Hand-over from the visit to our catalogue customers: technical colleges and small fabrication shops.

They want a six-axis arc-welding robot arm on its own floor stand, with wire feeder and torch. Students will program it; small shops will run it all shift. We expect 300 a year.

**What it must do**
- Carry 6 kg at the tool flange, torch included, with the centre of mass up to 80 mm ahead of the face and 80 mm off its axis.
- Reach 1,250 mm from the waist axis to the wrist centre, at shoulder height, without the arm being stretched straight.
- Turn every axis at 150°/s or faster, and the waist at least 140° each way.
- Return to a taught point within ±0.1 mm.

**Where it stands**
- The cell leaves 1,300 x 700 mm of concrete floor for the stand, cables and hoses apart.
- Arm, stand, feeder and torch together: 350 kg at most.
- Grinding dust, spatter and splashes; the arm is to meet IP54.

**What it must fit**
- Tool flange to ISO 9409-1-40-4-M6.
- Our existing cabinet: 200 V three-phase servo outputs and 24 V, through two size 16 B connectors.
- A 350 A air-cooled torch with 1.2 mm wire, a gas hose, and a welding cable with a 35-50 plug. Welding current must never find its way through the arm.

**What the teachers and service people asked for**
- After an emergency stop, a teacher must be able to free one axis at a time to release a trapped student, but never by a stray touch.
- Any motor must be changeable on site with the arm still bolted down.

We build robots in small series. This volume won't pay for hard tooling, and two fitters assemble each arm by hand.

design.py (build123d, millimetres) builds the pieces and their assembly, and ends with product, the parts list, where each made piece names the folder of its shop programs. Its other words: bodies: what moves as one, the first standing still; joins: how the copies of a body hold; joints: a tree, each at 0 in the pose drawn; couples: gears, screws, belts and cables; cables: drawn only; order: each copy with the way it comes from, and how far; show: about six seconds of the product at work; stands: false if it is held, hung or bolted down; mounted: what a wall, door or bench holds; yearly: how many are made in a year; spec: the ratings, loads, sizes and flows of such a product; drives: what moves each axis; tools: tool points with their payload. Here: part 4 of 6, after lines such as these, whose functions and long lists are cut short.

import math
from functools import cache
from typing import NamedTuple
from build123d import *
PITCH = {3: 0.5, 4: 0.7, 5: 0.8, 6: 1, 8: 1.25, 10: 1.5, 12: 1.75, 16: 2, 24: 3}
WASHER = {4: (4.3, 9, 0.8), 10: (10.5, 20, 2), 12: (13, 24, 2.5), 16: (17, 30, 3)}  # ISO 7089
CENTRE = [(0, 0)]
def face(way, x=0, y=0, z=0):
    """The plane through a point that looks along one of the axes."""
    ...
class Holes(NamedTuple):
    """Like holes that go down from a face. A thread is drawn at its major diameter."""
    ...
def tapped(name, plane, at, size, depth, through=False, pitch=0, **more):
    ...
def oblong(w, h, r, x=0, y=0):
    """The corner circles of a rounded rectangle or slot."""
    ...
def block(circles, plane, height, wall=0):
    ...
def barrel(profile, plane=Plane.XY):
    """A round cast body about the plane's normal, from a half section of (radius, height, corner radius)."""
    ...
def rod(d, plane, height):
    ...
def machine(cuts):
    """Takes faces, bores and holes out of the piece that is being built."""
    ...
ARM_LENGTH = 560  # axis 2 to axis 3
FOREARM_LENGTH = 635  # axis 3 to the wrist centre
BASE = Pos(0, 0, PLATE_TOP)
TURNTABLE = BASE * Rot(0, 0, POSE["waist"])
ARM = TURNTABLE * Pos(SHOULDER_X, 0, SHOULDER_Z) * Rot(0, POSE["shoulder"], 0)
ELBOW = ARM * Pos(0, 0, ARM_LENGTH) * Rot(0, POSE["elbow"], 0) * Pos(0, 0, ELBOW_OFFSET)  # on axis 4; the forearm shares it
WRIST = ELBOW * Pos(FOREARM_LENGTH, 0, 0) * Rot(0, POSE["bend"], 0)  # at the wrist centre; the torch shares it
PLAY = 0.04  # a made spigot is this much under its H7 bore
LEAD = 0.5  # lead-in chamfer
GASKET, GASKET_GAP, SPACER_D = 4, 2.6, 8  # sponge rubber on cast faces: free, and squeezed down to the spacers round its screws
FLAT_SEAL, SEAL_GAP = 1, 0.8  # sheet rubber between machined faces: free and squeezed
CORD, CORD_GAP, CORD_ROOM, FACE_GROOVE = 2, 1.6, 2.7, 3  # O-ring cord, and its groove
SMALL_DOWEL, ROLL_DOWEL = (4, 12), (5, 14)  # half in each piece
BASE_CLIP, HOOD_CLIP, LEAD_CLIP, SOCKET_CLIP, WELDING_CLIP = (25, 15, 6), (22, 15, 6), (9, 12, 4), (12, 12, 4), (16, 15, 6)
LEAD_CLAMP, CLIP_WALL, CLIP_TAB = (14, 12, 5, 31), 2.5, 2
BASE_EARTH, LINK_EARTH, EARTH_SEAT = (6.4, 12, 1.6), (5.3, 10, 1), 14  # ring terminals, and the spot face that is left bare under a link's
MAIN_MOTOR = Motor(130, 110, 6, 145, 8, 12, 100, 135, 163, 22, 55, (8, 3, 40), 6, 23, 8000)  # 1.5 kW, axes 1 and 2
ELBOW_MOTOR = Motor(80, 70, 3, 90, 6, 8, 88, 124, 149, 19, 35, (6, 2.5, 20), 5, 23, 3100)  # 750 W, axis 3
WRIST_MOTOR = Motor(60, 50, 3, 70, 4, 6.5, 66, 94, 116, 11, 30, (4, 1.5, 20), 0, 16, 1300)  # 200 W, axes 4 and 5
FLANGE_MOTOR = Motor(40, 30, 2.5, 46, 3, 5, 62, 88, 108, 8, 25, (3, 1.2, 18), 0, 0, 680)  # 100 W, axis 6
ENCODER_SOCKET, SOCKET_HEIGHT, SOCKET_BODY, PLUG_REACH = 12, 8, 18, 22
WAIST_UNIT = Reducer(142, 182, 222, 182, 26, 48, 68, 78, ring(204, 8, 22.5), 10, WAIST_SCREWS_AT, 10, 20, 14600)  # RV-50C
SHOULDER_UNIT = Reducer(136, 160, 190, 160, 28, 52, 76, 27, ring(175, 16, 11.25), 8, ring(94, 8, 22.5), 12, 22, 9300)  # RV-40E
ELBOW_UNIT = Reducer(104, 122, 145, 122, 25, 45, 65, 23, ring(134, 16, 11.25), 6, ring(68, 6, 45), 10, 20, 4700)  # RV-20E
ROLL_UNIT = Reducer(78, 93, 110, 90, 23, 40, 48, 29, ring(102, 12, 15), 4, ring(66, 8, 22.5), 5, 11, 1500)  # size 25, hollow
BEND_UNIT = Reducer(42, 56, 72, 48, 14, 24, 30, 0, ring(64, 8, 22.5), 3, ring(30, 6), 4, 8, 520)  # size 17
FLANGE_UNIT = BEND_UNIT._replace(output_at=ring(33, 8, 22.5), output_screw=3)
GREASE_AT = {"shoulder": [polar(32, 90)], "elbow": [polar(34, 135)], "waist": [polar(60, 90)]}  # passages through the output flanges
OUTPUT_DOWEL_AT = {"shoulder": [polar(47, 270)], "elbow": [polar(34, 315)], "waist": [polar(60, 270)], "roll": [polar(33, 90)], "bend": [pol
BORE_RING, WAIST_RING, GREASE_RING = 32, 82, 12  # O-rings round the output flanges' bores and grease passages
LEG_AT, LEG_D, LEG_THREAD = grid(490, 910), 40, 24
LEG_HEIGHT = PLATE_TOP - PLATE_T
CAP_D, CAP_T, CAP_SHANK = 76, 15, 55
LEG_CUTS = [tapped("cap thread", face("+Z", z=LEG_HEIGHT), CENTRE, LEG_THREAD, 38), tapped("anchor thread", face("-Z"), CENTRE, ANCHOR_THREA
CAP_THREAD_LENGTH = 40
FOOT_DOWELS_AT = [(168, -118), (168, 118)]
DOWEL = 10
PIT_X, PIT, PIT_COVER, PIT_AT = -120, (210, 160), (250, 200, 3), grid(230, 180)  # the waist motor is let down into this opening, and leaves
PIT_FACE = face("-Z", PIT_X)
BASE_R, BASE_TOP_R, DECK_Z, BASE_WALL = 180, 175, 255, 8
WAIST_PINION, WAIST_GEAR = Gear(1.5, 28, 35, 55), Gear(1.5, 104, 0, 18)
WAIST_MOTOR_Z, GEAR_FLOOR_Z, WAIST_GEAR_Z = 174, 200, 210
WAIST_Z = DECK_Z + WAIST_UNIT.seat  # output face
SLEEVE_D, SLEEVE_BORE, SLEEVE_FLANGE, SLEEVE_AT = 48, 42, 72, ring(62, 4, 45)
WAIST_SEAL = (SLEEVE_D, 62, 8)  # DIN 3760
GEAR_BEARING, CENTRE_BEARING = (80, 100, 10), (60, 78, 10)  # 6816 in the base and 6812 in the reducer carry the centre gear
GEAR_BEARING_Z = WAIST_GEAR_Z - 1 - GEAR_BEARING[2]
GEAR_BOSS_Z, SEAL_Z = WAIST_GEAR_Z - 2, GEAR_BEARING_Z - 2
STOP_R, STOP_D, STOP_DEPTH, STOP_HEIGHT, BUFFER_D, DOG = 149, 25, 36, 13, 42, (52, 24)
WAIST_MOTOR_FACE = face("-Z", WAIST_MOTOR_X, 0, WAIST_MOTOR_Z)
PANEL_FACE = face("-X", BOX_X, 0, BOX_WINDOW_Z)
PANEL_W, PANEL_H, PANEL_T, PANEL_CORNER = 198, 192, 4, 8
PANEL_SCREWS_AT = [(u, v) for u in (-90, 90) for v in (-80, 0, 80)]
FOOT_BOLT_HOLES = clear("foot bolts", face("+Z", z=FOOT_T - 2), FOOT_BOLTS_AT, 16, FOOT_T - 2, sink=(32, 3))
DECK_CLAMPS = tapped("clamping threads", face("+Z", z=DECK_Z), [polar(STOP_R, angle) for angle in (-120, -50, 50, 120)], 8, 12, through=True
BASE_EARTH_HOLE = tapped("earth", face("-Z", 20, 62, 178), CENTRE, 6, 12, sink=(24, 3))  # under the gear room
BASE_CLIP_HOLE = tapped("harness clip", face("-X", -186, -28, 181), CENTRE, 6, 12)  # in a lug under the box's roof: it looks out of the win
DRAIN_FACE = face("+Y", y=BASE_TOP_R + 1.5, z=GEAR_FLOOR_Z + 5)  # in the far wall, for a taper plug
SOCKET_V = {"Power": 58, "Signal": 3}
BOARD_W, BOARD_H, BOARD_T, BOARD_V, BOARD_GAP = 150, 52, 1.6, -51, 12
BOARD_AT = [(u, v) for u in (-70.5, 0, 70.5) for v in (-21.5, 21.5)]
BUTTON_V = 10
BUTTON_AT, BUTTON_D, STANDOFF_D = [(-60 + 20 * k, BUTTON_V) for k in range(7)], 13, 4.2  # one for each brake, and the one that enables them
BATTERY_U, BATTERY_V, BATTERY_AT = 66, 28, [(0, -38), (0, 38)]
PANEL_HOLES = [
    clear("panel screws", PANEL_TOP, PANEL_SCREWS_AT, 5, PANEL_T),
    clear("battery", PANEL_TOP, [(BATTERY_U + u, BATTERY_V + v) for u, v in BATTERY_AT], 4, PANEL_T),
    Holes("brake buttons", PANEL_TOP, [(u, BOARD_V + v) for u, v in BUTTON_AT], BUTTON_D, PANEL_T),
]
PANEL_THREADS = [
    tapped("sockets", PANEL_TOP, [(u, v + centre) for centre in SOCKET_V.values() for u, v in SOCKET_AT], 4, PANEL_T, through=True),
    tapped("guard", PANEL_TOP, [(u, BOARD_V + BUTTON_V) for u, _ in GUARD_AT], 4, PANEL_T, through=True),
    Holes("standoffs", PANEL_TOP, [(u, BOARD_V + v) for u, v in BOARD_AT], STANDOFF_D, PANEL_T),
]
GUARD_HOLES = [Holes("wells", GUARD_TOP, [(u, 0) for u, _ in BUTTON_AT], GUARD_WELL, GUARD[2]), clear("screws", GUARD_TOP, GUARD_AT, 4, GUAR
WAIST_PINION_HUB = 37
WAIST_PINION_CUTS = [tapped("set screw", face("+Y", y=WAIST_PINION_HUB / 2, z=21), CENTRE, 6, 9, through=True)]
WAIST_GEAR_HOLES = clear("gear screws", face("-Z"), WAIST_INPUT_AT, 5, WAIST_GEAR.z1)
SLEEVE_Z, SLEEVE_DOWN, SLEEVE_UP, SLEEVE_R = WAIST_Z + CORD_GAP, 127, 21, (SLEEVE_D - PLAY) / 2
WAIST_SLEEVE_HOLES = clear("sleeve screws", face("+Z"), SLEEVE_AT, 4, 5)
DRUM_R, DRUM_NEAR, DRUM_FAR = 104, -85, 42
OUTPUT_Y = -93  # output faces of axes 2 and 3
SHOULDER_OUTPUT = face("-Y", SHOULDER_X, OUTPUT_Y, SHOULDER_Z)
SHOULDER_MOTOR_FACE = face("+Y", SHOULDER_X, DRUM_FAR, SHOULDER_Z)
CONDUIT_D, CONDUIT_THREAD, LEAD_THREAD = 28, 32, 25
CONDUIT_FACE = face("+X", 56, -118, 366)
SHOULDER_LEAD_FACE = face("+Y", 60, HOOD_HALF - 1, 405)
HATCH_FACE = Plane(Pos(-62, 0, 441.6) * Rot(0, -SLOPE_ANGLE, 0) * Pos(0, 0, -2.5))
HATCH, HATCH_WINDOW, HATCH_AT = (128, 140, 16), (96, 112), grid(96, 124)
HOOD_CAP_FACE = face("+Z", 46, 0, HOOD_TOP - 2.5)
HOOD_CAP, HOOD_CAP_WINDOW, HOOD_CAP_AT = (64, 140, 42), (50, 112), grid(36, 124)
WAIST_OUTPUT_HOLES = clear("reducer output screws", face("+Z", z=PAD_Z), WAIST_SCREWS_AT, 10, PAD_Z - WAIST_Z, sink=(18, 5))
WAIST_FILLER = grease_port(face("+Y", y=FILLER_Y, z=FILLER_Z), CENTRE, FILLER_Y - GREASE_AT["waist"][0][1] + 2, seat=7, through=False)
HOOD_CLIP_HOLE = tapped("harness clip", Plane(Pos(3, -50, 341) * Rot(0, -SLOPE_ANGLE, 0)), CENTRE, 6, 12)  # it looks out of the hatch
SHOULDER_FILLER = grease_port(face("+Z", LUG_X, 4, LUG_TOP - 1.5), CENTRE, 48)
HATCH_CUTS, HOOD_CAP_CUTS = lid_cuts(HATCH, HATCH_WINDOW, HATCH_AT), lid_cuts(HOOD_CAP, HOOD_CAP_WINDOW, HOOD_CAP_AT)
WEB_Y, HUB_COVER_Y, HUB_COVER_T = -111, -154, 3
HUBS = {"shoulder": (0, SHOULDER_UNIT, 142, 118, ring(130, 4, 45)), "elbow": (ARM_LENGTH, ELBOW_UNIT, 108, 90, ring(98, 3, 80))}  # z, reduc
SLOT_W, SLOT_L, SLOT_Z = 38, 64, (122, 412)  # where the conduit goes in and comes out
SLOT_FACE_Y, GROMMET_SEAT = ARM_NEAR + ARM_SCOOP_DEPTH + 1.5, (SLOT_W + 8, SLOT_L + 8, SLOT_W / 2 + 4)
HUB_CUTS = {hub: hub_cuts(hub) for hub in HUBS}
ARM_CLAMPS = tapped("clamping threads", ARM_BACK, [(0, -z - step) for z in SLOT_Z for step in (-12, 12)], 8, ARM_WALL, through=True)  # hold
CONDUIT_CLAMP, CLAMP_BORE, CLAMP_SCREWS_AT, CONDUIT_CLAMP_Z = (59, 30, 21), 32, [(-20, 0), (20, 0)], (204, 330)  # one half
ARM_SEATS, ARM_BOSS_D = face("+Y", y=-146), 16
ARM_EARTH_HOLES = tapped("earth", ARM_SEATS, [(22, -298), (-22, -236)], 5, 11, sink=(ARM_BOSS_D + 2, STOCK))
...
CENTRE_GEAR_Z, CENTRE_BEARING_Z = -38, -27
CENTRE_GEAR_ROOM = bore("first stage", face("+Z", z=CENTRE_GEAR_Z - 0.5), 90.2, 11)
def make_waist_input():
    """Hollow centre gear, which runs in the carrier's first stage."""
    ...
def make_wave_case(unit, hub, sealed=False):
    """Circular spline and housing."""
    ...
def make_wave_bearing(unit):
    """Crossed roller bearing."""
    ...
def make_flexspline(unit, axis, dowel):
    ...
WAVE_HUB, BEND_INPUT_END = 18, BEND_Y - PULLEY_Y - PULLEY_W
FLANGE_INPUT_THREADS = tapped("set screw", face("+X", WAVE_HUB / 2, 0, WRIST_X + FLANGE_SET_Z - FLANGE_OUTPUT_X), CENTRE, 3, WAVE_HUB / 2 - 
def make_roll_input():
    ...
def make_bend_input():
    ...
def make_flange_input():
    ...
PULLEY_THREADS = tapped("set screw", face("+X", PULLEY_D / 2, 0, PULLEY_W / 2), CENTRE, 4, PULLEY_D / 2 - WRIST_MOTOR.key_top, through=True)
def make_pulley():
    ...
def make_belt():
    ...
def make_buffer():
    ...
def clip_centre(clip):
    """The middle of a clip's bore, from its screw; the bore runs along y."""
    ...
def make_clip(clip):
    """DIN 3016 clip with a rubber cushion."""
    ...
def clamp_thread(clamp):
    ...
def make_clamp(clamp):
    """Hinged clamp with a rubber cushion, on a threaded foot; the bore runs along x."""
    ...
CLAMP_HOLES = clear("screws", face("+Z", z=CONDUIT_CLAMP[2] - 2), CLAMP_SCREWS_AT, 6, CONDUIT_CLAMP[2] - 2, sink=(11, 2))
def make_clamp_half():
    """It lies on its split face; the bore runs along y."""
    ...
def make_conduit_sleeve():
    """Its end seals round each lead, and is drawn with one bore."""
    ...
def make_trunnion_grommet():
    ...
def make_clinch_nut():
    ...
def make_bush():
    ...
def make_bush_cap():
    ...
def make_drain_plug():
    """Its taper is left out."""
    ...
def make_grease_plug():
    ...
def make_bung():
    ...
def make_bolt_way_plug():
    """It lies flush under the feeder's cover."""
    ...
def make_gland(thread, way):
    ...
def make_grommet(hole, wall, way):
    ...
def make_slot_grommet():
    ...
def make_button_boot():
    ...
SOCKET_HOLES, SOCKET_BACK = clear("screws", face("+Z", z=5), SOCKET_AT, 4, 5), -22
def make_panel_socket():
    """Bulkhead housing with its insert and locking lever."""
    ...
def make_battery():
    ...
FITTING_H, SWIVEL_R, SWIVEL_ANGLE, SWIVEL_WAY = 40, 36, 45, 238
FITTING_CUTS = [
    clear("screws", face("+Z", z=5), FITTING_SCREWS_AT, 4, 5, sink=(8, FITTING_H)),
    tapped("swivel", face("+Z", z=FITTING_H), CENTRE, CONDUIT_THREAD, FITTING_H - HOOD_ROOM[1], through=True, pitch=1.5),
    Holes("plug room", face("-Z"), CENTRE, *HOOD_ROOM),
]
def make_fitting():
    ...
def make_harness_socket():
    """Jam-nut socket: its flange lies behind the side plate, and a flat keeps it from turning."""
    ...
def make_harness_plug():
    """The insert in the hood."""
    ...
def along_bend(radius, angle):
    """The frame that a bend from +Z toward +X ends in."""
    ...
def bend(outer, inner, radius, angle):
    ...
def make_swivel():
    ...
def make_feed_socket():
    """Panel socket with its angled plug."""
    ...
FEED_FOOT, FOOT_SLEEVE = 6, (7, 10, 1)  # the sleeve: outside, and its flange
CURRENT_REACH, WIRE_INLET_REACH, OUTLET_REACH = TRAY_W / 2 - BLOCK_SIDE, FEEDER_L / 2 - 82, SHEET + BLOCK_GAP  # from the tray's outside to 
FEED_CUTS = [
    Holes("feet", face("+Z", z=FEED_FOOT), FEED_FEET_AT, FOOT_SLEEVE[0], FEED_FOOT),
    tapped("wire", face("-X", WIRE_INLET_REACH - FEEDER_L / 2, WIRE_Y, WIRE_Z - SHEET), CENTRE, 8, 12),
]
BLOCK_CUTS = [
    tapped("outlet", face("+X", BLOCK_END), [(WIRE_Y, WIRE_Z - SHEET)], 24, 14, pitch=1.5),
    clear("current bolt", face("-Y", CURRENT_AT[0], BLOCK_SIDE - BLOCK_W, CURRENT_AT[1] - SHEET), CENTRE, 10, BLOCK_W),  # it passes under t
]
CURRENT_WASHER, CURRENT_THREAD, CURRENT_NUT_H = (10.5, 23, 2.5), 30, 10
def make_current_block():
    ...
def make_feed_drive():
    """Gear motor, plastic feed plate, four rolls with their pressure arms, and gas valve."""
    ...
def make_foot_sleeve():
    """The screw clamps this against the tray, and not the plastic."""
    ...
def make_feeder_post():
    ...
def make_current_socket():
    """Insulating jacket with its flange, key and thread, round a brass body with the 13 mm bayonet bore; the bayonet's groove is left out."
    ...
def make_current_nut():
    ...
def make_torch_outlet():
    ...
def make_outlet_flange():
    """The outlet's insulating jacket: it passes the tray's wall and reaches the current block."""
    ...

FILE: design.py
def make_inlet(hole, reach, thread, way):
    """Insulated socket: it passes the tray's wall and screws into the feed drive."""
    r = hole / 2 - 0.3
    return turned([(0, -reach - 10), (thread / 2, -reach - 10, LEAD), (thread / 2, -reach), (r, -reach), (r, 0.2), (r + 4, 0.2), (r + 4, 7, 1), (way / 2, 7), (way / 2, -14), (0, -14)])


def make_hose_coupling():
    return turned([(0, 0), (11, 0, 1), (11, 22), (9, 23), (9, 40), (5, 41), (5, 56, 1), (0, 56)])


SENSOR_CUTS = [
    Holes("bushes", face("+Z", z=BUSH_SEAT), TOOL_AT, BUSH_D, BUSH_SEAT, sink=(CUP_D + 0.2, SENSOR_T - BUSH_SEAT)),
    Holes("dowels", face("+Z", z=SENSOR_T + SENSOR_NOSE), SHANK_DOWELS_AT, SMALL_DOWEL[0], SMALL_DOWEL[1] / 2),
    tapped("shank", face("+Z", z=SENSOR_T + SENSOR_NOSE), CENTRE, SHANK_SCREW, 18),
]


def make_sensor():
    r, end = (SENSOR_NOSE_D - PLAY) / 2, SENSOR_T + SENSOR_NOSE
    return turned([(0, 0), (SENSOR_D / 2, 0, 1), (SENSOR_D / 2, SENSOR_T, 1), (r, SENSOR_T), (r, end, LEAD), (0, end)], SENSOR_CUTS)


BOOT_START = Location(face("-X", TORCH_X, 0, TORCH_Z)) * Rot(0, 0, 90 - BOOT_LEAN)
NECK_START = Location(face("+X", TORCH_X + TORCH_LENGTH, 0, TORCH_Z)) * Rot(0, 0, -90)
NOZZLE_START = NECK_START * Pos(0, 0, NECK_STRAIGHT) * along_bend(NECK_BEND_R, NECK_ANGLE)
TORCH_THREADS = tapped("bracket", face("-Y", y=SHANK_FLAT_Y), BRACKET_HEAD_AT, 6, -2 * SHANK_FLAT_Y, through=True)


def make_torch_body():
    with BuildPart() as body:
        add(barrel([(0, 0), (TORCH_D / 2, 0, 1.5), (TORCH_D / 2, TORCH_LENGTH - 16, 20), (11, TORCH_LENGTH, 2), (0, TORCH_LENGTH)], face("+X", TORCH_X, 0, TORCH_Z)))
        add(block(oblong(40, 28, 6, BRACKET_HEAD_X, TORCH_Z - 20), face("-Y", y=-SHANK_FLAT_Y), -2 * SHANK_FLAT_Y))
        machine([TORCH_THREADS, Holes("dowels", TORCH_THREADS.face, HEAD_PINS_AT, SMALL_DOWEL[0], SMALL_DOWEL[1] / 2)])
    return body.part


def make_torch_boot():
    with BuildPart() as boot:
        add(BOOT_START * bend(TORCH_CABLE_D + 2, 0, BOOT_R, BOOT_ANGLE))
    return boot.part


def make_torch_neck():
    with BuildPart() as neck:
        add(NECK_START * rod(TORCH_NECK_D, Plane.XY, NECK_STRAIGHT))
        add(NECK_START * Pos(0, 0, NECK_STRAIGHT) * bend(TORCH_NECK_D, 0, NECK_BEND_R, NECK_ANGLE))
    return neck.part


def make_nozzle():
    """Gas nozzle round the contact tip and the wire."""
    end = NOZZLE_LENGTH
    return turned([(0, 0), (10, 0, 1), (10, end - 18), (7.5, end), (6.5, end), (8.5, end - 18), (8.5, 16), (4, 16), (3, end - 1), (0.6, end - 1), (0.6, end + STICK_OUT), (0, end + STICK_OUT)])


# ======================================================================================
# Where the units and screws sit
# ======================================================================================
FLIP = Rot(180, 0, 0)
spin = lambda angle: Rot(0, 0, angle)
lift = lambda z: Pos(0, 0, z)

# Each motor: its kind, its flange's frame, and the frame of its rotor
WAIST_MOTOR_AT = BASE * WAIST_MOTOR_FACE.location * FLIP
SHOULDER_MOTOR_AT = TURNTABLE * SHOULDER_MOTOR_FACE.location * FLIP
ELBOW_MOTOR_AT = ELBOW * ELBOW_MOTOR_FACE.location * FLIP
ROLL_MOTOR_AT = ELBOW * ROLL_MOTOR_FACE.location * FLIP
BEND_MOTOR_AT = ELBOW * BEND_MOTOR_FACE.location
FLANGE_MOTOR_AT = WRIST * face("+X", WRIST_X).location
MOTORS = {
    "waist": (MAIN_MOTOR, WAIST_MOTOR_AT * spin(180), WAIST_MOTOR_AT * spin(180 / WAIST_PINION.teeth)),
    "shoulder": (MAIN_MOTOR, SHOULDER_MOTOR_AT * spin(180), SHOULDER_MOTOR_AT),
    "elbow": (ELBOW_MOTOR, ELBOW_MOTOR_AT * spin(90), ELBOW_MOTOR_AT),
    "roll": (WRIST_MOTOR, ROLL_MOTOR_AT * spin(-90), ROLL_MOTOR_AT * spin(180 / ROLL_PINION.teeth)),
    "bend": (WRIST_MOTOR, BEND_MOTOR_AT * spin(180), BEND_MOTOR_AT * spin(-90)),
    "flange": (FLANGE_MOTOR, FLANGE_MOTOR_AT * spin(180), FLANGE_MOTOR_AT * spin(-90)),
}
STATOR = {axis: place for axis, (_, place, _) in MOTORS.items()}
ROTOR = {axis: place for axis, (_, _, place) in MOTORS.items()}
PLUG_TURNS = {"waist": (270, 270), "shoulder": (90, 90), "elbow": (270, 270), "roll": (225, 230), "bend": (0, 165)}
PLUGS = {axis: [STATOR[axis] * place * spin(turn) for place, turn in zip(sockets(MOTORS[axis][0]), turns)] for axis, turns in PLUG_TURNS.items()}

# Each reducer: its kind, and the frames of its case and of its output
TOOL = WRIST * face("+X", FLANGE_OUTPUT_X).location * spin(-90)
UNITS = {
    "waist": (WAIST_UNIT, BASE * lift(WAIST_Z), TURNTABLE * lift(WAIST_Z)),
    "shoulder": (SHOULDER_UNIT, TURNTABLE * SHOULDER_OUTPUT.location, ARM * face("-Y", y=OUTPUT_Y).location),
    "elbow": (ELBOW_UNIT, ELBOW * ELBOW_OUTPUT.location, ARM * face("-Y", 0, OUTPUT_Y, ARM_LENGTH).location),
    "roll": (ROLL_UNIT, ELBOW * ROLL_OUTPUT.location, ELBOW * ROLL_OUTPUT.location),
    "bend": (BEND_UNIT, ELBOW * BEND_OUTPUT.location, WRIST * face("-Y", y=BEND_Y).location),
    "flange": (FLANGE_UNIT, TOOL, TOOL),
}
CASE = {axis: place for axis, (_, place, _) in UNITS.items()}
OUTPUT = {axis: place for axis, (_, _, place) in UNITS.items()}
bearing_places = lambda axis: [CASE[axis] * lift(-25), CASE[axis] * lift(14 - UNITS[axis][0].length) * FLIP]
o_ring_place = lambda axis: CASE[axis] * lift(-UNITS[axis][0].seat - 4 - CORD_ROOM / 2)

WAIST_GEAR_AT = BASE * lift(WAIST_GEAR_Z)
SLEEVE_PLACE, STOP = TURNTABLE * lift(SLEEVE_Z), BASE * Pos(-STOP_R, 0, DECK_Z)
PANEL = BASE * PANEL_FACE.location * lift(GASKET_GAP)
BOARD = PANEL * Pos(0, BOARD_V, -BOARD_GAP - BOARD_T)
BATTERY = PANEL * Pos(BATTERY_U, BATTERY_V)
GUARD_PLACE = PANEL * Pos(0, BOARD_V + BUTTON_V, PANEL_T)
PANEL_SOCKETS = [PANEL * Pos(0, v, PANEL_T) for v in SOCKET_V.values()]
HATCH_PLACE, HOOD_CAP_PLACE = (TURNTABLE * plane.location * lift(GASKET_GAP) for plane in (HATCH_FACE, HOOD_CAP_FACE))
UNDER = lift(-(GASKET + GASKET_GAP) / 2)  # a gasket under its cover
UNDER_FLAT = lift(-(FLAT_SEAL + SEAL_GAP) / 2)
PIT_PLACE = lift(LEG_HEIGHT) * PIT_FACE.location
BASE_CLIP_AT, EARTH = BASE * BASE_CLIP_HOLE.face.location * spin(90), BASE * BASE_EARTH_HOLE.face.location
HOOD_CLIP_AT = TURNTABLE * HOOD_CLIP_HOLE.face.location
HUB_COVERS = {hub: ARM * face("-Y", 0, HUB_COVER_Y, z).location for hub, (z, *_) in HUBS.items()}
CONDUIT_CLAMPS_AT = [ARM * ARM_SEATS.location * Pos(0, -z, CONDUIT_CLAMP[2]) for z in CONDUIT_CLAMP_Z]
CONDUIT_SLEEVES = [place * Rot(side * 90, 0, 0) for place, side in zip(CONDUIT_CLAMPS_AT, (1, -1))]
ARM_COVER_PLACE = ARM * ARM_COVER_FACE.location
LINK_EARTHS = [*(ARM * place for place in ARM_EARTH_HOLES.places()), ELBOW * FOREARM_EARTH_HOLE.face.location]
TAIL = ELBOW * face("-X", TAIL_X, 0, TAIL_Z).location
SIDE = ELBOW * SIDE_FACE.location * lift(SEAL_GAP)
FITTING = SIDE * Pos(*FITTING_AT, SIDE_PLATE[2])
SWIVEL = FITTING * lift(FITTING_H) * spin(SWIVEL_WAY)
FEED_SOCKET = SIDE * Pos(*FEED_SOCKET_AT, SIDE_PLATE[2]) * spin(-5)
ROLL_INPUT = CASE["roll"] * spin(90)
ROLL_GEAR_AT = ROLL_INPUT * lift(2 - ROLL_INPUT_LENGTH - ROLL_GEAR.z1)
FEEDER = ELBOW * Pos(FEEDER_X, 0, RAIL_Z + POST_H)
FEED_DRIVE_AT = FEEDER * lift(SHEET)
FEEDER_TOP = FEEDER * lift(FEEDER_H) * FLIP
OUTLET = FEEDER * face("+X", FEEDER_L / 2, WIRE_Y, WIRE_Z).location
INLET = FEEDER * face("+Y", INLET_AT[0], TRAY_W / 2, INLET_AT[1]).location
CURRENT_SOCKET, CURRENT_BOLT = FEEDER * CURRENT_FACE.location, FEED_DRIVE_AT * BLOCK_CUTS[1].face.location
BOLT_WAY_AT = FEEDER * BOLT_WAY_FACE.location
WELDING_CLIP_AT = ELBOW * WELDING_CLIP_HOLE.face.location * spin(90)
WIRE_INLET = FEEDER * face("-X", -FEEDER_L / 2, WIRE_Y, WIRE_Z).location
ROLL_SLEEVE_PLACE = OUTPUT["roll"] * lift(ROLL_FLANGE_TOP)
SIDE_COVERS = [ELBOW * face(way, y=side * (FOREARM_HALF + SEAL_GAP)).location for way, side in (("-Y", -1), ("+Y", 1))]
MOTOR_PLATE_PLACE = ELBOW * MOTOR_PLATE_FACE.location
BEND_INPUT = CASE["bend"] * spin(90)
PULLEYS = [ROTOR["bend"] * lift(PULLEY_Y - BEND_MOTOR_FACE.origin.Y), BEND_INPUT * lift(BEND_INPUT_END)]
FORK_CAP_PLACE = ELBOW * FORK_CAP_FACE.location
FORK_BEARING_AT = FORK_CAP_PLACE * lift(-FORK_CAP_DEPTH)
COIL_DRUM_PLACE = FORK_CAP_PLACE * lift(FORK_CAP_T)
SLIDE_DISC_PLACE = SIDE_COVERS[0] * Pos(FOREARM_LENGTH, 0, SIDE_COVER_H - SIDE_COVER_WALL) * FLIP
LEAD_CLIP_AT, *SOCKET_CLIPS_AT = (ELBOW * place * spin(turn) for place, turn in zip(WRIST_CLIP_HOLES.places(), (-68, 90, -90)))
LEAD_SOCKETS = [place * Pos(*clip_centre(SOCKET_CLIP)) * Rot(side * 90, 0, 0) * lift(SOCKET_BODY / 2) for place, side in zip(SOCKET_CLIPS_AT, (1, -1))]  # axis 6: encoder, power
TRUNNION = WRIST * face("-Y", y=TRUNNION_Y).location
SENSOR = TOOL * lift(TOOL_T + INSULATOR_T)
SHANK_PLACE = SENSOR * lift(SENSOR_T + SENSOR_NOSE)
BRACKET_PLACE = WRIST * face("-Y", y=SHANK_FLAT_Y).location
HOSE_END = Pos(-830, 330, 11) * Rot(0, 0, 128) * Rot(0, 90, 0)


def on(frame, holes, rise=0):
    return [frame * place * lift(rise) for place in holes.places()]


def spots(frame, at, z):
    return [frame * Pos(u, v, z) for u, v in at]


def motor_screws(axis):
    motor = MOTORS[axis][0]
    return [place * FLIP for place in spots(STATOR[axis], motor.holes, -motor.flange)]


case_screws = lambda axis: on(CASE[axis], case_holes(UNITS[axis][0]))
set_screw = lambda frame, holes, tip, length: on(frame, holes, tip + length - holes.face.origin.dot(holes.face.z_dir))  # its tip bears at that radius
behind = lambda frame, holes: [place * FLIP for place in on(frame, holes, -holes.depth)]  # where the holes come out
LEAD_CLAMPS_AT = [*behind(ELBOW, ELBOW_CLAMP_HOLE), *behind(ELBOW, NECK_CLAMP_HOLE)]
CAP, BUTTON, SET = "ISO4762", "ISO7380", "ISO4026"

# name: standard, size, length, body, places. Cap screws are class 12.9; all screws go in with thread locker, which also seals the through threads.
SCREWS = {
    "Foot bolt": (CAP, 16, 45, "base", on(BASE, FOOT_BOLT_HOLES, WASHER[16][2])),
    "Pit cover screw": (CAP, 6, 12, "base", spots(PIT_PLACE, PIT_AT, PIT_COVER[2])),
    "Deck plug": (SET, 8, 8, "base", on(BASE, DECK_CLAMPS, -1)),
    "Base clip screw": (CAP, 6, 12, "base", [BASE_CLIP_AT * lift(CLIP_TAB)]),
    "Earth screw": (CAP, 6, 10, "base", [EARTH * lift(BASE_EARTH[2])]),
    "Waist case screw": (CAP, 10, 40, "base", case_screws("waist")),
    "Waist motor screw": (CAP, 8, 25, "base", motor_screws("waist")),
    "Waist gear screw": (CAP, 5, 30, "waist input", on(WAIST_GEAR_AT, WAIST_GEAR_HOLES)),
    "Pinion set screw": (SET, 6, 6, "waist rotor", on(ROTOR["waist"], WAIST_PINION_CUTS[0], (MAIN_MOTOR.shaft - WAIST_PINION_HUB) / 2 + 6)),
    "Panel screw": (CAP, 5, 16, "base", on(PANEL, PANEL_HOLES[0])),
    "Socket screw": (CAP, 4, 10, "base", [place for frame in PANEL_SOCKETS for place in on(frame, SOCKET_HOLES)]),
    "Battery screw": (BUTTON, 4, 10, "base", on(PANEL, PANEL_HOLES[1])),
    "Guard screw": (BUTTON, 4, 10, "base", on(GUARD_PLACE, GUARD_HOLES[1])),
    "Board screw": (CAP, 3, 10, "base", [place * FLIP for place in spots(BOARD, BOARD_AT, 0)]),
    "Sleeve screw": (CAP, 4, 12, "turntable", behind(SLEEVE_PLACE, WAIST_SLEEVE_HOLES)),
    "Hood clip screw": (CAP, 6, 12, "turntable", [HOOD_CLIP_AT * lift(CLIP_TAB)]),
    "Waist output screw": (CAP, 10, 35, "turntable", on(TURNTABLE, WAIST_OUTPUT_HOLES)),
    "Shoulder case screw": (CAP, 8, 40, "turntable", case_screws("shoulder")),
    "Shoulder motor screw": (CAP, 8, 25, "turntable", motor_screws("shoulder")),
    "Shoulder input screw": (CAP, 6, 35, "shoulder rotor", [CASE["shoulder"] * lift(INPUT_SEAT["shoulder"])]),
    "Hatch screw": (CAP, 5, 20, "turntable", on(HATCH_PLACE, HATCH_CUTS[1])),
    "Hood cap screw": (CAP, 5, 45, "turntable", on(HOOD_CAP_PLACE, HOOD_CAP_CUTS[1])),
    "Shoulder output screw": (CAP, 12, 40, "arm", on(ARM, HUB_CUTS["shoulder"][3], WASHER[12][2])),
    "Elbow output screw": (CAP, 10, 35, "arm", on(ARM, HUB_CUTS["elbow"][3], WASHER[10][2])),
    "Arm plug": (SET, 8, 8, "arm", on(ARM, ARM_CLAMPS)),
    "Conduit clamp screw": (CAP, 6, 50, "arm", [place for frame in CONDUIT_CLAMPS_AT for place in on(frame, CLAMP_HOLES)]),
    "Arm earth screw": (CAP, 5, 10, "arm", on(ARM, ARM_EARTH_HOLES, LINK_EARTH[2])),
    "Arm cover screw": (BUTTON, 4, 10, "arm", on(ARM, ARM_COVER_HOLES, ARM_COVER[2])),
    "Hub cover screw": (BUTTON, 4, 10, "arm", [place for hub in HUBS for place in on(ARM, HUB_CUTS[hub][5], HUB_COVER_T)]),
    "Elbow case screw": (CAP, 6, 30, "elbow", case_screws("elbow")),
    "Elbow motor screw": (CAP, 6, 20, "elbow", motor_screws("elbow")),
    "Elbow input screw": (CAP, 5, 30, "elbow rotor", [CASE["elbow"] * lift(INPUT_SEAT["elbow"])]),
    "Roll case screw": (CAP, 4, 25, "elbow", case_screws("roll")),
    "Roll motor screw": (CAP, 4, 16, "elbow", motor_screws("roll")),
    "Roll gear screw": (CAP, 3, 16, "roll input", on(ROLL_GEAR_AT, ROLL_GEAR_HOLES)),
    "Roll set screw": (SET, 5, 5, "roll rotor", set_screw(ROTOR["roll"], ROLL_SHAFT_CUTS[1], WRIST_MOTOR.shaft / 2, 5)),
    "Elbow clamp screw": (BUTTON, 5, 20, "elbow", on(ELBOW, ELBOW_CLAMP_HOLE)),
    "Tail cover screw": (CAP, 5, 50, "elbow", on(TAIL, TAIL_COVER_HOLES)),
    "Side plate screw": (CAP, 5, 14, "elbow", on(SIDE, SIDE_PLATE_HOLES)),
    "Fitting screw": (CAP, 4, 10, "elbow", on(FITTING, FITTING_CUTS[0])),
    "Feeder screw": (CAP, 6, 10, "elbow", on(FEEDER, TRAY_HOLES)),
    "Feed drive screw": (CAP, 4, 12, "elbow", on(FEED_DRIVE_AT, FEED_CUTS[0], FOOT_SLEEVE[2])),
    "Current bolt": (CAP, 10, 50, "elbow", [CURRENT_BOLT * lift(CURRENT_WASHER[2])]),
    "Welding clip screw": (CAP, 6, 10, "elbow", [WELDING_CLIP_AT * lift(CLIP_TAB)]),
    "Feeder cover screw": (BUTTON, 4, 8, "elbow", [place for holes in TRAY_NUTS for place in on(FEEDER, holes, SHEET)]),
    "Roll output screw": (CAP, 5, 20, "forearm", on(OUTPUT["roll"], ROLL_FLANGE_CUTS[0])),
    "Roll sleeve screw": (CAP, 3, 10, "forearm", on(ROLL_SLEEVE_PLACE, ROLL_SLEEVE_HOLES)),
    "Neck screw": (CAP, 5, 20, "forearm", behind(ELBOW, NECK_HOLES)),
    "Neck clamp screw": (BUTTON, 5, 20, "forearm", on(ELBOW, NECK_CLAMP_HOLE)),
    "Forearm earth screw": (CAP, 5, 10, "forearm", on(ELBOW, FOREARM_EARTH_HOLE, LINK_EARTH[2])),
    "Wrist clip screw": (CAP, 4, 10, "forearm", on(ELBOW, WRIST_CLIP_HOLES, CLIP_TAB)),
    "Bend case screw": (CAP, 3, 16, "forearm", [place * FLIP for place in on(CASE["bend"], case_holes(BEND_UNIT), BEND_UNIT.front - BEND_UNIT.seat)]),
    "Bend motor screw": (CAP, 4, 12, "forearm", motor_screws("bend")),
    "Motor plate screw": (CAP, 4, 16, "forearm", spots(MOTOR_PLATE_PLACE, MOTOR_PLATE_AT, MOTOR_PLATE[2] + WASHER[4][2])),
    "Motor pulley screw": (SET, 4, 8, "bend rotor", set_screw(PULLEYS[0], PULLEY_THREADS, WRIST_MOTOR.key_top, 8)),
    "Bend pulley screw": (SET, 4, 8, "bend input", set_screw(PULLEYS[1], PULLEY_THREADS, WRIST_MOTOR.key_top, 8)),
    "Fork cap screw": (CAP, 3, 10, "forearm", on(FORK_CAP_PLACE, FORK_CAP_HOLES)),
    "Coil drum screw": (BUTTON, 3, 8, "forearm", on(COIL_DRUM_PLACE, COIL_DRUM_CUTS[0])),
    "Side cover screw": (CAP, 4, 25, "forearm", [place for frame in SIDE_COVERS for place in on(frame, SIDE_COVER_HOLES)]),
    "Bend output screw": (CAP, 4, 12, "wrist", on(WRIST, WRIST_OUTPUT_HOLES)),
    "Flange motor screw": (CAP, 3, 10, "wrist", motor_screws("flange")),
    "Collar screw": (CAP, 3, 35, "wrist", case_screws("flange")),
    "Flange set screw": (SET, 3, 4, "flange rotor", set_screw(TOOL, FLANGE_INPUT_THREADS, FLANGE_MOTOR.key_top, 4)),
    "Tool flange screw": (CAP, 3, 16, "tool", on(TOOL, TOOL_FLANGE_CUTS[0])),
    "Sensor screw": (CAP, 6, 30, "tool", on(SENSOR, SENSOR_CUTS[0], CUP_FLOOR)),
    "Shank screw": (CAP, SHANK_SCREW, 70, "tool", [SHANK_PLACE * lift(SHANK_LENGTH)]),
    "Bracket screw": (CAP, 6, 20, "tool", on(BRACKET_PLACE, BRACKET_HOLES)),
}
GREASE_PLUGS = [
    *on(TURNTABLE, SHOULDER_FILLER[0]), *on(ARM, HUB_CUTS["shoulder"][4]), *on(ARM, HUB_CUTS["elbow"][4]), *on(ELBOW, ELBOW_GREASE_HOLE),
    *on(TURNTABLE, WAIST_FILLER[0]), *on(ELBOW, ROLL_PORTS[0]),
]

SPACERS = [place for frame, at in ((PANEL, PANEL_SCREWS_AT), (HATCH_PLACE, HATCH_AT), (HOOD_CAP_PLACE, HOOD_CAP_AT)) for place in spots(frame, at, -GASKET_GAP)]
output_spots = lambda at, z, axes=(*HUBS, "waist"): [place for axis in axes for place in spots(OUTPUT[axis], at[axis], z)]


def copies(piece, places):
    return [place * piece for place in places]


def screws(name):
    standard, size, length, _, places = SCREWS[name]
    return copies(make_screw(standard, size, length), places)


if __name__ == "__main__":
    assembly = Compound(children=[
        lift(LEG_HEIGHT) * make_floor_plate(),  # Floor plate-1
        PIT_PLACE * make_pit_cover(),  # Pit cover-1
        *copies(make_leg(), spots(Pos(), LEG_AT, 0)),  # Leg
        *copies(make_leg_cap(), spots(BASE, LEG_AT, 0)),  # Leg cap
        *copies(make_dowel(DOWEL, 24), spots(BASE, FOOT_DOWELS_AT, -14)),  # Foot dowel
        *copies(make_ring(*WASHER[16]), on(BASE, FOOT_BOLT_HOLES)),  # Foot washer
        BASE * make_base(),  # Base-1
        STOP * make_stop_pin(),  # Stop pin-1
        STOP * make_buffer(),  # Buffer-1
        BASE * lift(SEAL_Z) * FLIP * make_lip_seal(*WAIST_SEAL),  # Sleeve seal-1
        BASE_CLIP_AT * make_clip(BASE_CLIP),  # Base clip-1
        EARTH * make_ring(*BASE_EARTH),  # Earth terminal-1
        *copies(make_ring(*LINK_EARTH), LINK_EARTHS),  # Link earth terminal
        *copies(make_ring(5.3, SPACER_D, GASKET_GAP), SPACERS),  # Spacer
        PANEL * UNDER * make_panel_gasket(),  # Panel gasket-1
        PANEL * make_panel(),  # Connector panel-1
        PANEL_SOCKETS[0] * make_panel_socket(),  # Power socket-1
        PANEL_SOCKETS[1] * make_panel_socket(),  # Signal socket-1
        *copies(make_ring(3, STANDOFF_D, BOARD_GAP + PANEL_T), [place * FLIP for place in on(PANEL, PANEL_THREADS[2])]),  # Standoff
        *copies(make_button_boot(), on(PANEL, PANEL_HOLES[2])),  # Button boot
        GUARD_PLACE * make_button_guard(),  # Button guard-1
        BOARD * make_brake_board(),  # Brake board-1
        BATTERY * make_battery(),  # Battery-1
        ROTOR["waist"] * make_waist_pinion(),  # Waist pinion-1
        WAIST_GEAR_AT * make_waist_gear(),  # Waist gear-1
        BASE * lift(GEAR_BEARING_Z) * make_bearing_ring(GEAR_BEARING, False),  # Gear bearing inner-1
        BASE * lift(GEAR_BEARING_Z) * make_bearing_ring(GEAR_BEARING, True),  # Gear bearing outer-1
        SLEEVE_PLACE * make_waist_sleeve(),  # Waist sleeve-1
        SLEEVE_PLACE * lift(CORD_ROOM / 2) * make_o_ring(SLEEVE_D),  # Sleeve O-ring-1
        OUTPUT["waist"] * lift(CORD_GAP / 2) * make_o_ring(WAIST_RING),  # Waist O-ring-1
        TURNTABLE * make_turntable(),  # Turntable-1
        HOOD_CLIP_AT * make_clip(HOOD_CLIP),  # Hood clip-1
        HATCH_PLACE * UNDER * make_hatch_gasket(),  # Hatch gasket-1
        HATCH_PLACE * make_hatch(),  # Hatch-1
        HOOD_CAP_PLACE * UNDER * make_hood_cap_gasket(),  # Hood cap gasket-1
        HOOD_CAP_PLACE * make_hood_cap(),  # Hood cap-1
        TURNTABLE * CONDUIT_FACE.location * make_gland(CONDUIT_THREAD, CONDUIT_D + 0.5),  # Conduit gland-1
        *copies(make_gland(LEAD_THREAD, 19), [TURNTABLE * SHOULDER_LEAD_FACE.location, ELBOW * ELBOW_LEAD_FACE.location]),  # Lead gland
        *copies(make_grease_plug(), GREASE_PLUGS),  # Grease plug
        BASE * DRAIN_FACE.location * lift(-1) * make_drain_plug(),  # Drain plug-1
        ARM * make_lower_arm(),  # Lower arm-1
        *copies(make_dowel(DOWEL, 24), output_spots(OUTPUT_DOWEL_AT, -14)),  # Output dowel
        *copies(make_o_ring(BORE_RING), [OUTPUT[axis] * lift(CORD_GAP / 2) for axis in (*HUBS, "roll")]),  # Bore O-ring
        *copies(make_o_ring(GREASE_RING), output_spots(GREASE_AT, CORD_GAP / 2)),  # Grease O-ring
        *copies(make_ring(*WASHER[SHOULDER_UNIT.output_screw]), on(ARM, HUB_CUTS["shoulder"][3])),  # Shoulder washer
        *copies(make_ring(*WASHER[ELBOW_UNIT.output_screw]), on(ARM, HUB_CUTS["elbow"][3])),  # Elbow washer
        *copies(make_clamp_half(), [place * turn for turn in (FLIP, Pos()) for place in CONDUIT_CLAMPS_AT]),  # Conduit clamp
        *copies(make_conduit_sleeve(), CONDUIT_SLEEVES),  # Conduit sleeve
        ARM_COVER_PLACE * make_arm_cover(),  # Arm cover-1
        HUB_COVERS["shoulder"] * make_shoulder_cover(),  # Shoulder cover-1
        HUB_COVERS["elbow"] * make_elbow_cover(),  # Elbow cover-1
        *copies(make_slot_grommet(), [ARM * face("-Y", 0, SLOT_FACE_Y, z).location for z in SLOT_Z]),  # Slot grommet
        ELBOW * make_elbow_housing(),  # Elbow housing-1
        ELBOW * CORE_PLUG_HOLE.face.location * make_grease_plug(),  # Core plug-1
        *copies(make_clamp(LEAD_CLAMP), LEAD_CLAMPS_AT),  # Lead clamp
        TAIL * make_tail_cover(),  # Tail cover-1
        TAIL * lift(3 + SEAL_GAP) * UNDER_FLAT * make_tail_gasket(),  # Tail gasket-1
        SIDE * UNDER_FLAT * make_side_plate_gasket(),  # Side plate gasket-1
        SIDE * make_side_plate(),  # Side plate-1
        FITTING * make_fitting(),  # Conduit flange-1
        FITTING * make_harness_plug(),  # Harness plug-1
        FITTING * make_harness_socket(),  # Harness socket-1
        FITTING * make_ring(HARNESS_THREAD, 38, 3),  # Harness socket nut-1
        SWIVEL * make_swivel(),  # Conduit elbow-1
        FEED_SOCKET * make_feed_socket(),  # Feeder socket-1
        ROTOR["roll"] * make_quill(),  # Quill-1
        ROTOR["roll"] * lift(QUILL_SEAL_Z + QUILL_SEAL[2]) * FLIP * make_lip_seal(*QUILL_SEAL),  # Quill seal-1
        ROTOR["roll"] * lift(QUILL_LENGTH + CORD_GAP / 2) * make_o_ring(QUILL_RING),  # Quill O-ring-1
        ROTOR["roll"] * make_roll_shaft(),  # Roll pinion-1
        ROTOR["roll"] * lift(QUILL_SEAT_Z) * make_bearing_ring(QUILL_BEARING, False),  # Quill bearing inner-1
        ROTOR["roll"] * lift(QUILL_SEAT_Z) * make_bearing_ring(QUILL_BEARING, True),  # Quill bearing outer-1
        ROLL_GEAR_AT * make_roll_gear(),  # Roll gear-1
        OUTPUT["roll"] * make_roll_flange(),  # Roll flange-1
        ROLL_SLEEVE_PLACE * make_roll_sleeve(),  # Roll sleeve-1
        ROLL_SLEEVE_PLACE * lift(-CORD_ROOM / 2) * make_o_ring(ROLL_SLEEVE_D),  # Roll sleeve O-ring-1
        ELBOW * face("-X", GEAR_ROOM_X).location * make_lip_seal(*ROLL_SLEEVE_SEAL),  # Roll sleeve seal-1
        ELBOW * face("+X", NOSE_X - ROLL_SEAL[2]).location * make_lip_seal(*ROLL_SEAL),  # Roll seal-1
        *copies(make_dowel(*ROLL_DOWEL), [*output_spots(OUTPUT_DOWEL_AT, -ROLL_DOWEL[1] / 2, ["roll"]), *spots(OUTPUT["roll"], NECK_DOWEL_AT, ROLL_FLANGE_T - ROLL_DOWEL[1] / 2)]),  # Roll dowel
        *copies(make_feeder_post(), on(ELBOW, FEEDER_POST_HOLES)),  # Feeder post
        FEEDER * make_feeder_tray(),  # Feeder tray-1
        FEEDER_TOP * make_feeder_cover(),  # Feeder cover-1
        FEEDER * lift(TRAY_H + (FEEDER_SEAL_GAP - GASKET) / 2) * make_feeder_seal(),  # Feeder seal-1
        BOLT_WAY_AT * make_bolt_way_plug(),  # Bolt way plug-1
        FEED_DRIVE_AT * make_feed_drive(),  # Feed drive-1
        *copies(make_foot_sleeve(), on(FEED_DRIVE_AT, FEED_CUTS[0])),  # Foot sleeve
        FEED_DRIVE_AT * make_current_block(),  # Current block-1
        OUTLET * make_torch_outlet(),  # Torch outlet-1
        OUTLET * make_outlet_flange(),  # Outlet flange-1
        CURRENT_SOCKET * make_current_socket(),  # Current socket-1
        CURRENT_SOCKET * lift(-SHEET - CURRENT_NUT_H) * make_current_nut(),  # Current socket nut-1
        CURRENT_BOLT * make_ring(*CURRENT_WASHER),  # Current washer-1
        WELDING_CLIP_AT * make_clip(WELDING_CLIP),  # Welding clip-1
        WIRE_INLET * make_inlet(WIRE_INLET_D, WIRE_INLET_REACH, 8, 6),  # Wire inlet-1
        *copies(make_clinch_nut(), [place for holes in (*TRAY_NUTS, FOOT_NUTS) for place in behind(FEEDER, holes)]),  # Clinch nut
        INLET * make_grommet(INLET_D, SHEET, 17),  # Hose grommet-1
        FEEDER * Pos(*FEED_LEAD_AT) * FLIP * make_grommet(FEED_LEAD_D, SHEET, 6),  # Lead grommet-1
        ELBOW * make_forearm(),  # Forearm-1
        *copies(make_side_cover(), SIDE_COVERS),  # Side cover
        *copies(make_side_cover_gasket(), [place * UNDER_FLAT for place in SIDE_COVERS]),  # Side cover gasket
        MOTOR_PLATE_PLACE * make_motor_plate(),  # Motor plate-1
        *copies(make_ring(*WASHER[4]), spots(MOTOR_PLATE_PLACE, MOTOR_PLATE_AT, MOTOR_PLATE[2])),  # Plate washer
        *copies(make_pulley(), PULLEYS),  # Pulley
        ELBOW * face("+Y", FOREARM_LENGTH - BELT_CENTRES / 2, PULLEY_Y + (PULLEY_W - BELT_W) / 2).location * make_belt(),  # Belt-1
        FORK_CAP_PLACE * make_fork_cap(),  # Fork cap-1
        COIL_DRUM_PLACE * make_coil_drum(),  # Coil drum-1
        SLIDE_DISC_PLACE * make_ring(0, *SLIDE_DISC),  # Slide disc-1
        FORK_BEARING_AT * make_bearing_ring(FORK_BEARING, False),  # Fork bearing inner-1
        FORK_BEARING_AT * make_bearing_ring(FORK_BEARING, True),  # Fork bearing outer-1
        WRIST * make_wrist_housing(),  # Wrist housing-1
        *copies(make_dowel(*SMALL_DOWEL), output_spots(OUTPUT_DOWEL_AT, -SMALL_DOWEL[1] / 2, ["bend", "flange"])),  # Wrist dowel
        TRUNNION * make_trunnion_grommet(),  # Trunnion grommet-1
        LEAD_CLIP_AT * make_clip(LEAD_CLIP),  # Lead clip-1
        *copies(make_clip(SOCKET_CLIP), SOCKET_CLIPS_AT),  # Socket clip
        LEAD_SOCKETS[0] * make_lead_socket(),  # Flange encoder socket-1
        LEAD_SOCKETS[0] * make_plug(ENCODER_SOCKET, straight=True),  # Flange encoder plug-1
        LEAD_SOCKETS[1] * make_lead_socket(),  # Flange power socket-1
        LEAD_SOCKETS[1] * make_plug(ENCODER_SOCKET, straight=True),  # Flange power plug-1
        FLANGE_MOTOR_AT * make_collar(),  # Collar-1
        *copies(make_bung(), [*on(FLANGE_MOTOR_AT, KEY_HOLE), *on(ELBOW, BEND_ZERO_HOLE)]),  # Bung
        FLANGE_MOTOR_AT * lift(COLLAR_LENGTH - FLANGE_SEAL[2] - 0.5) * make_lip_seal(*FLANGE_SEAL),  # Flange seal-1
        TOOL * make_tool_flange(),  # Tool flange-1
        TOOL * Pos(*TOOL_DOWEL_AT[0], TOOL_T - 6) * make_dowel(6, 10),  # Tool dowel-1
        TOOL * lift(TOOL_T) * make_insulator(),  # Insulator-1
        SENSOR * make_sensor(),  # Collision sensor-1
        *copies(make_bush(), on(SENSOR, SENSOR_CUTS[0])),  # Insulating bush
        *copies(make_bush_cap(), on(SENSOR, SENSOR_CUTS[0], CUP_H)),  # Insulating cap
        SHANK_PLACE * make_torch_shank(),  # Torch shank-1
        BRACKET_PLACE * make_torch_bracket(),  # Torch bracket-1
        *copies(make_dowel(*SMALL_DOWEL), [*spots(SHANK_PLACE, SHANK_DOWELS_AT, -SMALL_DOWEL[1] / 2), *spots(BRACKET_PLACE, FOOT_PINS_AT + HEAD_PINS_AT, -SMALL_DOWEL[1] / 2)]),  # Torch dowel
        WRIST * make_torch_body(),  # Torch body-1
        WRIST * make_torch_boot(),  # Torch boot-1
        WRIST * make_torch_neck(),  # Torch neck-1
        WRIST * NOZZLE_START * make_nozzle(),  # Torch nozzle-1
        *copies(make_motor_housing(MAIN_MOTOR), [STATOR["waist"], STATOR["shoulder"]]),  # Main motor housing
        *copies(make_motor_winding(MAIN_MOTOR), [STATOR["waist"], STATOR["shoulder"]]),  # Main motor winding
        *copies(make_motor_rotor(MAIN_MOTOR), [ROTOR["waist"], ROTOR["shoulder"]]),  # Main motor rotor
        *copies(make_motor_brake(MAIN_MOTOR), [STATOR["waist"], STATOR["shoulder"]]),  # Main motor brake
        *copies(make_motor_encoder(MAIN_MOTOR), [STATOR["waist"], STATOR["shoulder"]]),  # Main motor encoder
        STATOR["elbow"] * make_motor_housing(ELBOW_MOTOR),  # Elbow motor housing-1
        STATOR["elbow"] * make_motor_winding(ELBOW_MOTOR),  # Elbow motor winding-1
        ROTOR["elbow"] * make_motor_rotor(ELBOW_MOTOR),  # Elbow motor rotor-1
        STATOR["elbow"] * make_motor_brake(ELBOW_MOTOR),  # Elbow motor brake-1
        STATOR["elbow"] * make_motor_encoder(ELBOW_MOTOR),  # Elbow motor encoder-1
        *copies(make_motor_housing(WRIST_MOTOR), [STATOR["roll"], STATOR["bend"]]),  # Wrist motor housing
        *copies(make_motor_winding(WRIST_MOTOR), [STATOR["roll"], STATOR["bend"]]),  # Wrist motor winding
        *copies(make_motor_rotor(WRIST_MOTOR), [ROTOR["roll"], ROTOR["bend"]]),  # Wrist motor rotor
        *copies(make_motor_brake(WRIST_MOTOR), [STATOR["roll"], STATOR["bend"]]),  # Wrist motor brake
        *copies(make_motor_encoder(WRIST_MOTOR), [STATOR["roll"], STATOR["bend"]]),  # Wrist motor encoder
        STATOR["flange"] * make_motor_housing(FLANGE_MOTOR),  # Flange motor housing-1
        STATOR["flange"] * make_motor_winding(FLANGE_MOTOR),  # Flange motor winding-1
        ROTOR["flange"] * make_motor_rotor(FLANGE_MOTOR),  # Flange motor rotor-1
        STATOR["flange"] * make_motor_brake(FLANGE_MOTOR),  # Flange motor brake-1
        STATOR["flange"] * make_motor_encoder(FLANGE_MOTOR),  # Flange motor encoder-1
        *copies(make_o_ring(MAIN_MOTOR.pilot), [STATOR[axis] * lift(CORD_ROOM / 2) for axis in ("waist", "shoulder")]),  # Main motor O-ring
        STATOR["elbow"] * lift(CORD_GAP / 2) * make_o_ring(ELBOW_MOTOR_RING),  # Elbow motor O-ring-1
        *copies(make_plug(MAIN_MOTOR.socket), [PLUGS[axis][0] for axis in ("waist", "shoulder", "elbow")]),  # Power plug
        PLUGS["roll"][0] * make_plug(WRIST_MOTOR.socket),  # Roll power plug-1
        PLUGS["bend"][0] * make_plug(WRIST_MOTOR.socket, straight=True),  # Bend power plug-1
        *copies(make_plug(ENCODER_SOCKET), [pair[1] for pair in PLUGS.values()]),  # Encoder plug
        CASE["waist"] * make_cycloid_case(WAIST_UNIT),  # Waist reducer case-1
        OUTPUT["waist"] * make_cycloid_output(WAIST_UNIT, CENTRE_GEAR_ROOM, grease_way("waist", WAIST_UNIT), dowel_hole("waist")),  # Waist reducer carrier-1
        *copies(make_cycloid_bearings(WAIST_UNIT), bearing_places("waist")),  # Waist reducer bearing
        CASE["waist"] * lift(-12.5) * make_cycloid_seal(WAIST_UNIT),  # Waist reducer seal-1
        o_ring_place("waist") * make_o_ring(WAIST_UNIT.spigot - 2 * CORD_GAP),  # Waist reducer O-ring-1
        CASE["waist"] * make_waist_input(),  # Waist reducer input-1
        OUTPUT["waist"] * lift(CENTRE_BEARING_Z) * make_ring(*CENTRE_BEARING),  # Waist reducer centre bearing-1
        CASE["shoulder"] * make_cycloid_case(SHOULDER_UNIT),  # Shoulder reducer case-1
        OUTPUT["shoulder"] * make_cycloid_output(SHOULDER_UNIT, grease_way("shoulder", SHOULDER_UNIT), dowel_hole("shoulder")),  # Shoulder reducer carrier-1
        *copies(make_cycloid_bearings(SHOULDER_UNIT), bearing_places("shoulder")),  # Shoulder reducer bearing
        CASE["shoulder"] * lift(-12.5) * make_cycloid_seal(SHOULDER_UNIT),  # Shoulder reducer seal-1
        o_ring_place("shoulder") * make_o_ring(SHOULDER_UNIT.spigot - 2 * CORD_GAP),  # Shoulder reducer O-ring-1
        CASE["shoulder"] * make_cycloid_input(SHOULDER_UNIT, MAIN_MOTOR, DRUM_FAR, INPUT_SEAT["shoulder"]),  # Shoulder reducer input-1
        CASE["elbow"] * make_cycloid_case(ELBOW_UNIT),  # Elbow reducer case-1
        OUTPUT["elbow"] * make_cycloid_output(ELBOW_UNIT, grease_way("elbow", ELBOW_UNIT), dowel_hole("elbow")),  # Elbow reducer carrier-1
        *copies(make_cycloid_bearings(ELBOW_UNIT), bearing_places("elbow")),  # Elbow reducer bearing
        CASE["elbow"] * lift(-12.5) * make_cycloid_seal(ELBOW_UNIT),  # Elbow reducer seal-1
        o_ring_place("elbow") * make_o_ring(ELBOW_UNIT.spigot - 2 * CORD_GAP),  # Elbow reducer O-ring-1
        CASE["elbow"] * make_cycloid_input(ELBOW_UNIT, ELBOW_MOTOR, KNUCKLE_FAR, INPUT_SEAT["elbow"]),  # Elbow reducer input-1
        CASE["roll"] * make_wave_case(ROLL_UNIT, ROLL_INPUT_D, sealed=True),  # Roll circular spline-1
        o_ring_place("roll") * make_o_ring(ROLL_UNIT.spigot - 2 * CORD_GAP),  # Roll reducer O-ring-1
        CASE["roll"] * make_wave_bearing(ROLL_UNIT),  # Roll crossed roller-1
        OUTPUT["roll"] * make_flexspline(ROLL_UNIT, "roll", ROLL_DOWEL),  # Roll flexspline-1
        ROLL_INPUT * make_roll_input(),  # Roll wave generator-1
        CASE["bend"] * make_wave_case(BEND_UNIT, WAVE_HUB),  # Bend circular spline-1
        CASE["bend"] * make_wave_bearing(BEND_UNIT),  # Bend crossed roller-1
        OUTPUT["bend"] * make_flexspline(BEND_UNIT, "bend", SMALL_DOWEL),  # Bend flexspline-1
        BEND_INPUT * make_bend_input(),  # Bend wave generator-1
        CASE["flange"] * make_wave_case(FLANGE_UNIT, WAVE_HUB),  # Flange circular spline-1
        CASE["flange"] * make_wave_bearing(FLANGE_UNIT),  # Flange crossed roller-1
        OUTPUT["flange"] * make_flexspline(FLANGE_UNIT, "flange", SMALL_DOWEL),  # Flange flexspline-1
        TOOL * make_flange_input(),  # Flange wave generator-1
        HOSE_END * make_hose_coupling(),  # Hose coupling-1
        *screws("Foot bolt"),  # Foot bolt
        *screws("Pit cover screw"),  # Pit cover screw
        *screws("Deck plug"),  # Deck plug
        *screws("Base clip screw"),  # Base clip screw
        *screws("Earth screw"),  # Earth screw
        *screws("Waist case screw"),  # Waist case screw
        *screws("Waist motor screw"),  # Waist motor screw
        *screws("Waist gear screw"),  # Waist gear screw
        *screws("Pinion set screw"),  # Pinion set screw
        *screws("Panel screw"),  # Panel screw
        *screws("Socket screw"),  # Socket screw
        *screws("Battery screw"),  # Battery screw
        *screws("Guard screw"),  # Guard screw
        *screws("Board screw"),  # Board screw
        *screws("Sleeve screw"),  # Sleeve screw
        *screws("Hood clip screw"),  # Hood clip screw
        *screws("Waist output screw"),  # Waist output screw
        *screws("Shoulder case screw"),  # Shoulder case screw
        *screws("Shoulder motor screw"),  # Shoulder motor screw
        *screws("Shoulder input screw"),  # Shoulder input screw
        *screws("Hatch screw"),  # Hatch screw
        *screws("Hood cap screw"),  # Hood cap screw
        *screws("Shoulder output screw"),  # Shoulder output screw
        *screws("Elbow output screw"),  # Elbow output screw
        *screws("Arm plug"),  # Arm plug
        *screws("Conduit clamp screw"),  # Conduit clamp screw
        *screws("Arm earth screw"),  # Arm earth screw
        *screws("Arm cover screw"),  # Arm cover screw
        *screws("Hub cover screw"),  # Hub cover screw
        *screws("Elbow case screw"),  # Elbow case screw
        *screws("Elbow motor screw"),  # Elbow motor screw
        *screws("Elbow input screw"),  # Elbow input screw
        *screws("Roll case screw"),  # Roll case screw
        *screws("Roll motor screw"),  # Roll motor screw
        *screws("Roll gear screw"),  # Roll gear screw
        *screws("Roll set screw"),  # Roll set screw
        *screws("Elbow clamp screw"),  # Elbow clamp screw
        *screws("Tail cover screw"),  # Tail cover screw
        *screws("Side plate screw"),  # Side plate screw
        *screws("Fitting screw"),  # Fitting screw
        *screws("Feeder screw"),  # Feeder screw
        *screws("Feed drive screw"),  # Feed drive screw
        *screws("Current bolt"),  # Current bolt
        *screws("Welding clip screw"),  # Welding clip screw
        *screws("Feeder cover screw"),  # Feeder cover screw
        *screws("Roll output screw"),  # Roll output screw
        *screws("Roll sleeve screw"),  # Roll sleeve screw
        *screws("Neck screw"),  # Neck screw
        *screws("Neck clamp screw"),  # Neck clamp screw
        *screws("Forearm earth screw"),  # Forearm earth screw
        *screws("Wrist clip screw"),  # Wrist clip screw
        *screws("Bend case screw"),  # Bend case screw
        *screws("Bend motor screw"),  # Bend motor screw
        *screws("Motor plate screw"),  # Motor plate screw
        *screws("Motor pulley screw"),  # Motor pulley screw
        *screws("Bend pulley screw"),  # Bend pulley screw
        *screws("Fork cap screw"),  # Fork cap screw
        *screws("Coil drum screw"),  # Coil drum screw
        *screws("Side cover screw"),  # Side cover screw
        *screws("Bend output screw"),  # Bend output screw
        *screws("Flange motor screw"),  # Flange motor screw
        *screws("Collar screw"),  # Collar screw
        *screws("Flange set screw"),  # Flange set screw
        *screws("Tool flange screw"),  # Tool flange screw
        *screws("Sensor screw"),  # Sensor screw
        *screws("Shank screw"),  # Shank screw
        *screws("Bracket screw"),  # Bracket screw
    ])

# ======================================================================================
# The product
# ======================================================================================
ORANGE, BLACK = "#f26a1b paint", "#23262a paint"


def made(folder, material, finish, **more):
    return {"folder": folder, "material": material, "finish": finish, **more}


def bought(name, material, finish, grams, *threads):
    listed = [thread for item in threads for thread in (item.threads() if isinstance(item, Holes) else [item])]
    return {"bought": name, "material": material, "finish": finish, "grams": round(grams, 1), **({"threads": listed} if listed else {})}


def motor_pieces(title, name, motor):
    power, signal = sockets(motor)
    plugged = lambda place, d: [male(place, d, 1, SOCKET_HEIGHT, 0)] if motor.socket else []
    return {
        f"{title} motor housing": bought(name, "aluminium", "black paint", 0.22 * motor.grams, *plugged(power, motor.socket)),
        f"{title} motor winding": bought(name, "copper", "copper", 0.36 * motor.grams),
        f"{title} motor rotor": bought(name, "steel", "steel", 0.2 * motor.grams, *shaft_thread(motor)),
        f"{title} motor brake": bought(name, "steel", "blackened steel", 0.19 * motor.grams),
        f"{title} motor encoder": bought(name, "PBT-GF30", "black plastic", 0.03 * motor.grams, *plugged(signal, ENCODER_SOCKET)),
    }


def cycloid_pieces(title, name, unit, *input_threads):
    return {
        f"{title} reducer case": bought(name, "steel", ORANGE, 0.364 * unit.grams),
        f"{title} reducer carrier": bought(name, "steel", "steel", 0.52 * unit.grams, output_threads(unit)),
        f"{title} reducer bearing": bought(name, "steel", "chrome", 0.028 * unit.grams),
        f"{title} reducer seal": bought(name, "rubber FKM", "#5a3a2a rubber", 0.004 * unit.grams),
        f"{title} reducer O-ring": bought(name, "rubber NBR", "black rubber", 2),
        f"{title} reducer input": bought(name, "steel", "steel", 0.056 * unit.grams, *input_threads),
    }


def wave_pieces(title, name, unit, *input_threads):
    return {
        f"{title} circular spline": bought(name, "steel", "blackened steel", 0.5 * unit.grams),
        f"{title} crossed roller": bought(name, "steel", "chrome", 0.1 * unit.grams),
        f"{title} flexspline": bought(name, "steel", "steel", 0.24 * unit.grams, output_threads(unit)),
        f"{title} wave generator": bought(name, "steel", "steel", 0.16 * unit.grams, *input_threads),
    }


def female(d, pitch, height):
    return {**male(Pos(), d, pitch, 0, height), "male": False}


def plug(name, thread, grams):
    return bought(name, "zinc", "black plastic", grams, female(thread, 1, SOCKET_HEIGHT))


SERVO = "AC servo motor {} 200 V, 3000 rpm rated and 5000 at most, with shaft seal, 24 V spring brake of {} N m and 17-bit absolute encoder"
TORCH = "robot MIG torch 350 A, air-cooled, 30 degree neck"
WAIST_REDUCER, ROLL_REDUCER = "hollow cycloidal reducer RV-50C, 32.54:1", "hollow strain wave reducer size 25, 50:1"
FEED_DRIVE, CONNECTOR = "four-roll wire feed drive 24 V 60 W with gas valve and current block", "central torch connector 350 A with insulating flange"
HARNESS_PLUG = "square hood M32x1.5 with keyed plug insert, 61 crimp poles, 500 V 7.5 A"
shaft_seal = lambda sizes, grams: bought("shaft seal DIN 3760, {} x {} x {}".format(*sizes), "rubber FKM", "black rubber", grams)
clip = lambda sizes, grams: bought("cushioned clip DIN 3016, {} x {}, for M{}".format(*sizes), "steel", "zinc steel", grams)
clamp = lambda sizes, grams: bought("hinged cushioned clamp {} x {} on a foot M{}".format(*sizes), "PA6-GF30", "black plastic", grams, clamp_thread(sizes))
lead_socket = lambda name: bought(name, "zinc", "black plastic", 12, male(Pos(), ENCODER_SOCKET, 1, 0, SOCKET_HEIGHT))
PIECES = {
    "Floor plate": made("floor_plate", "mild steel S235", "#55575a paint"),
    "Pit cover": made("pit_cover", "mild steel S235", "#55575a paint"),
    "Leg": made("leg", "free-cutting steel 11SMnPb30", "blackened steel", threads=[t for holes in LEG_CUTS for t in holes.threads()]),
    "Leg cap": made("leg_cap", "free-cutting steel 11SMnPb30", "blackened steel", threads=[male(Pos(), LEG_THREAD, PITCH[LEG_THREAD], -CAP_SHANK, CAP_THREAD_LENGTH - CAP_SHANK)]),
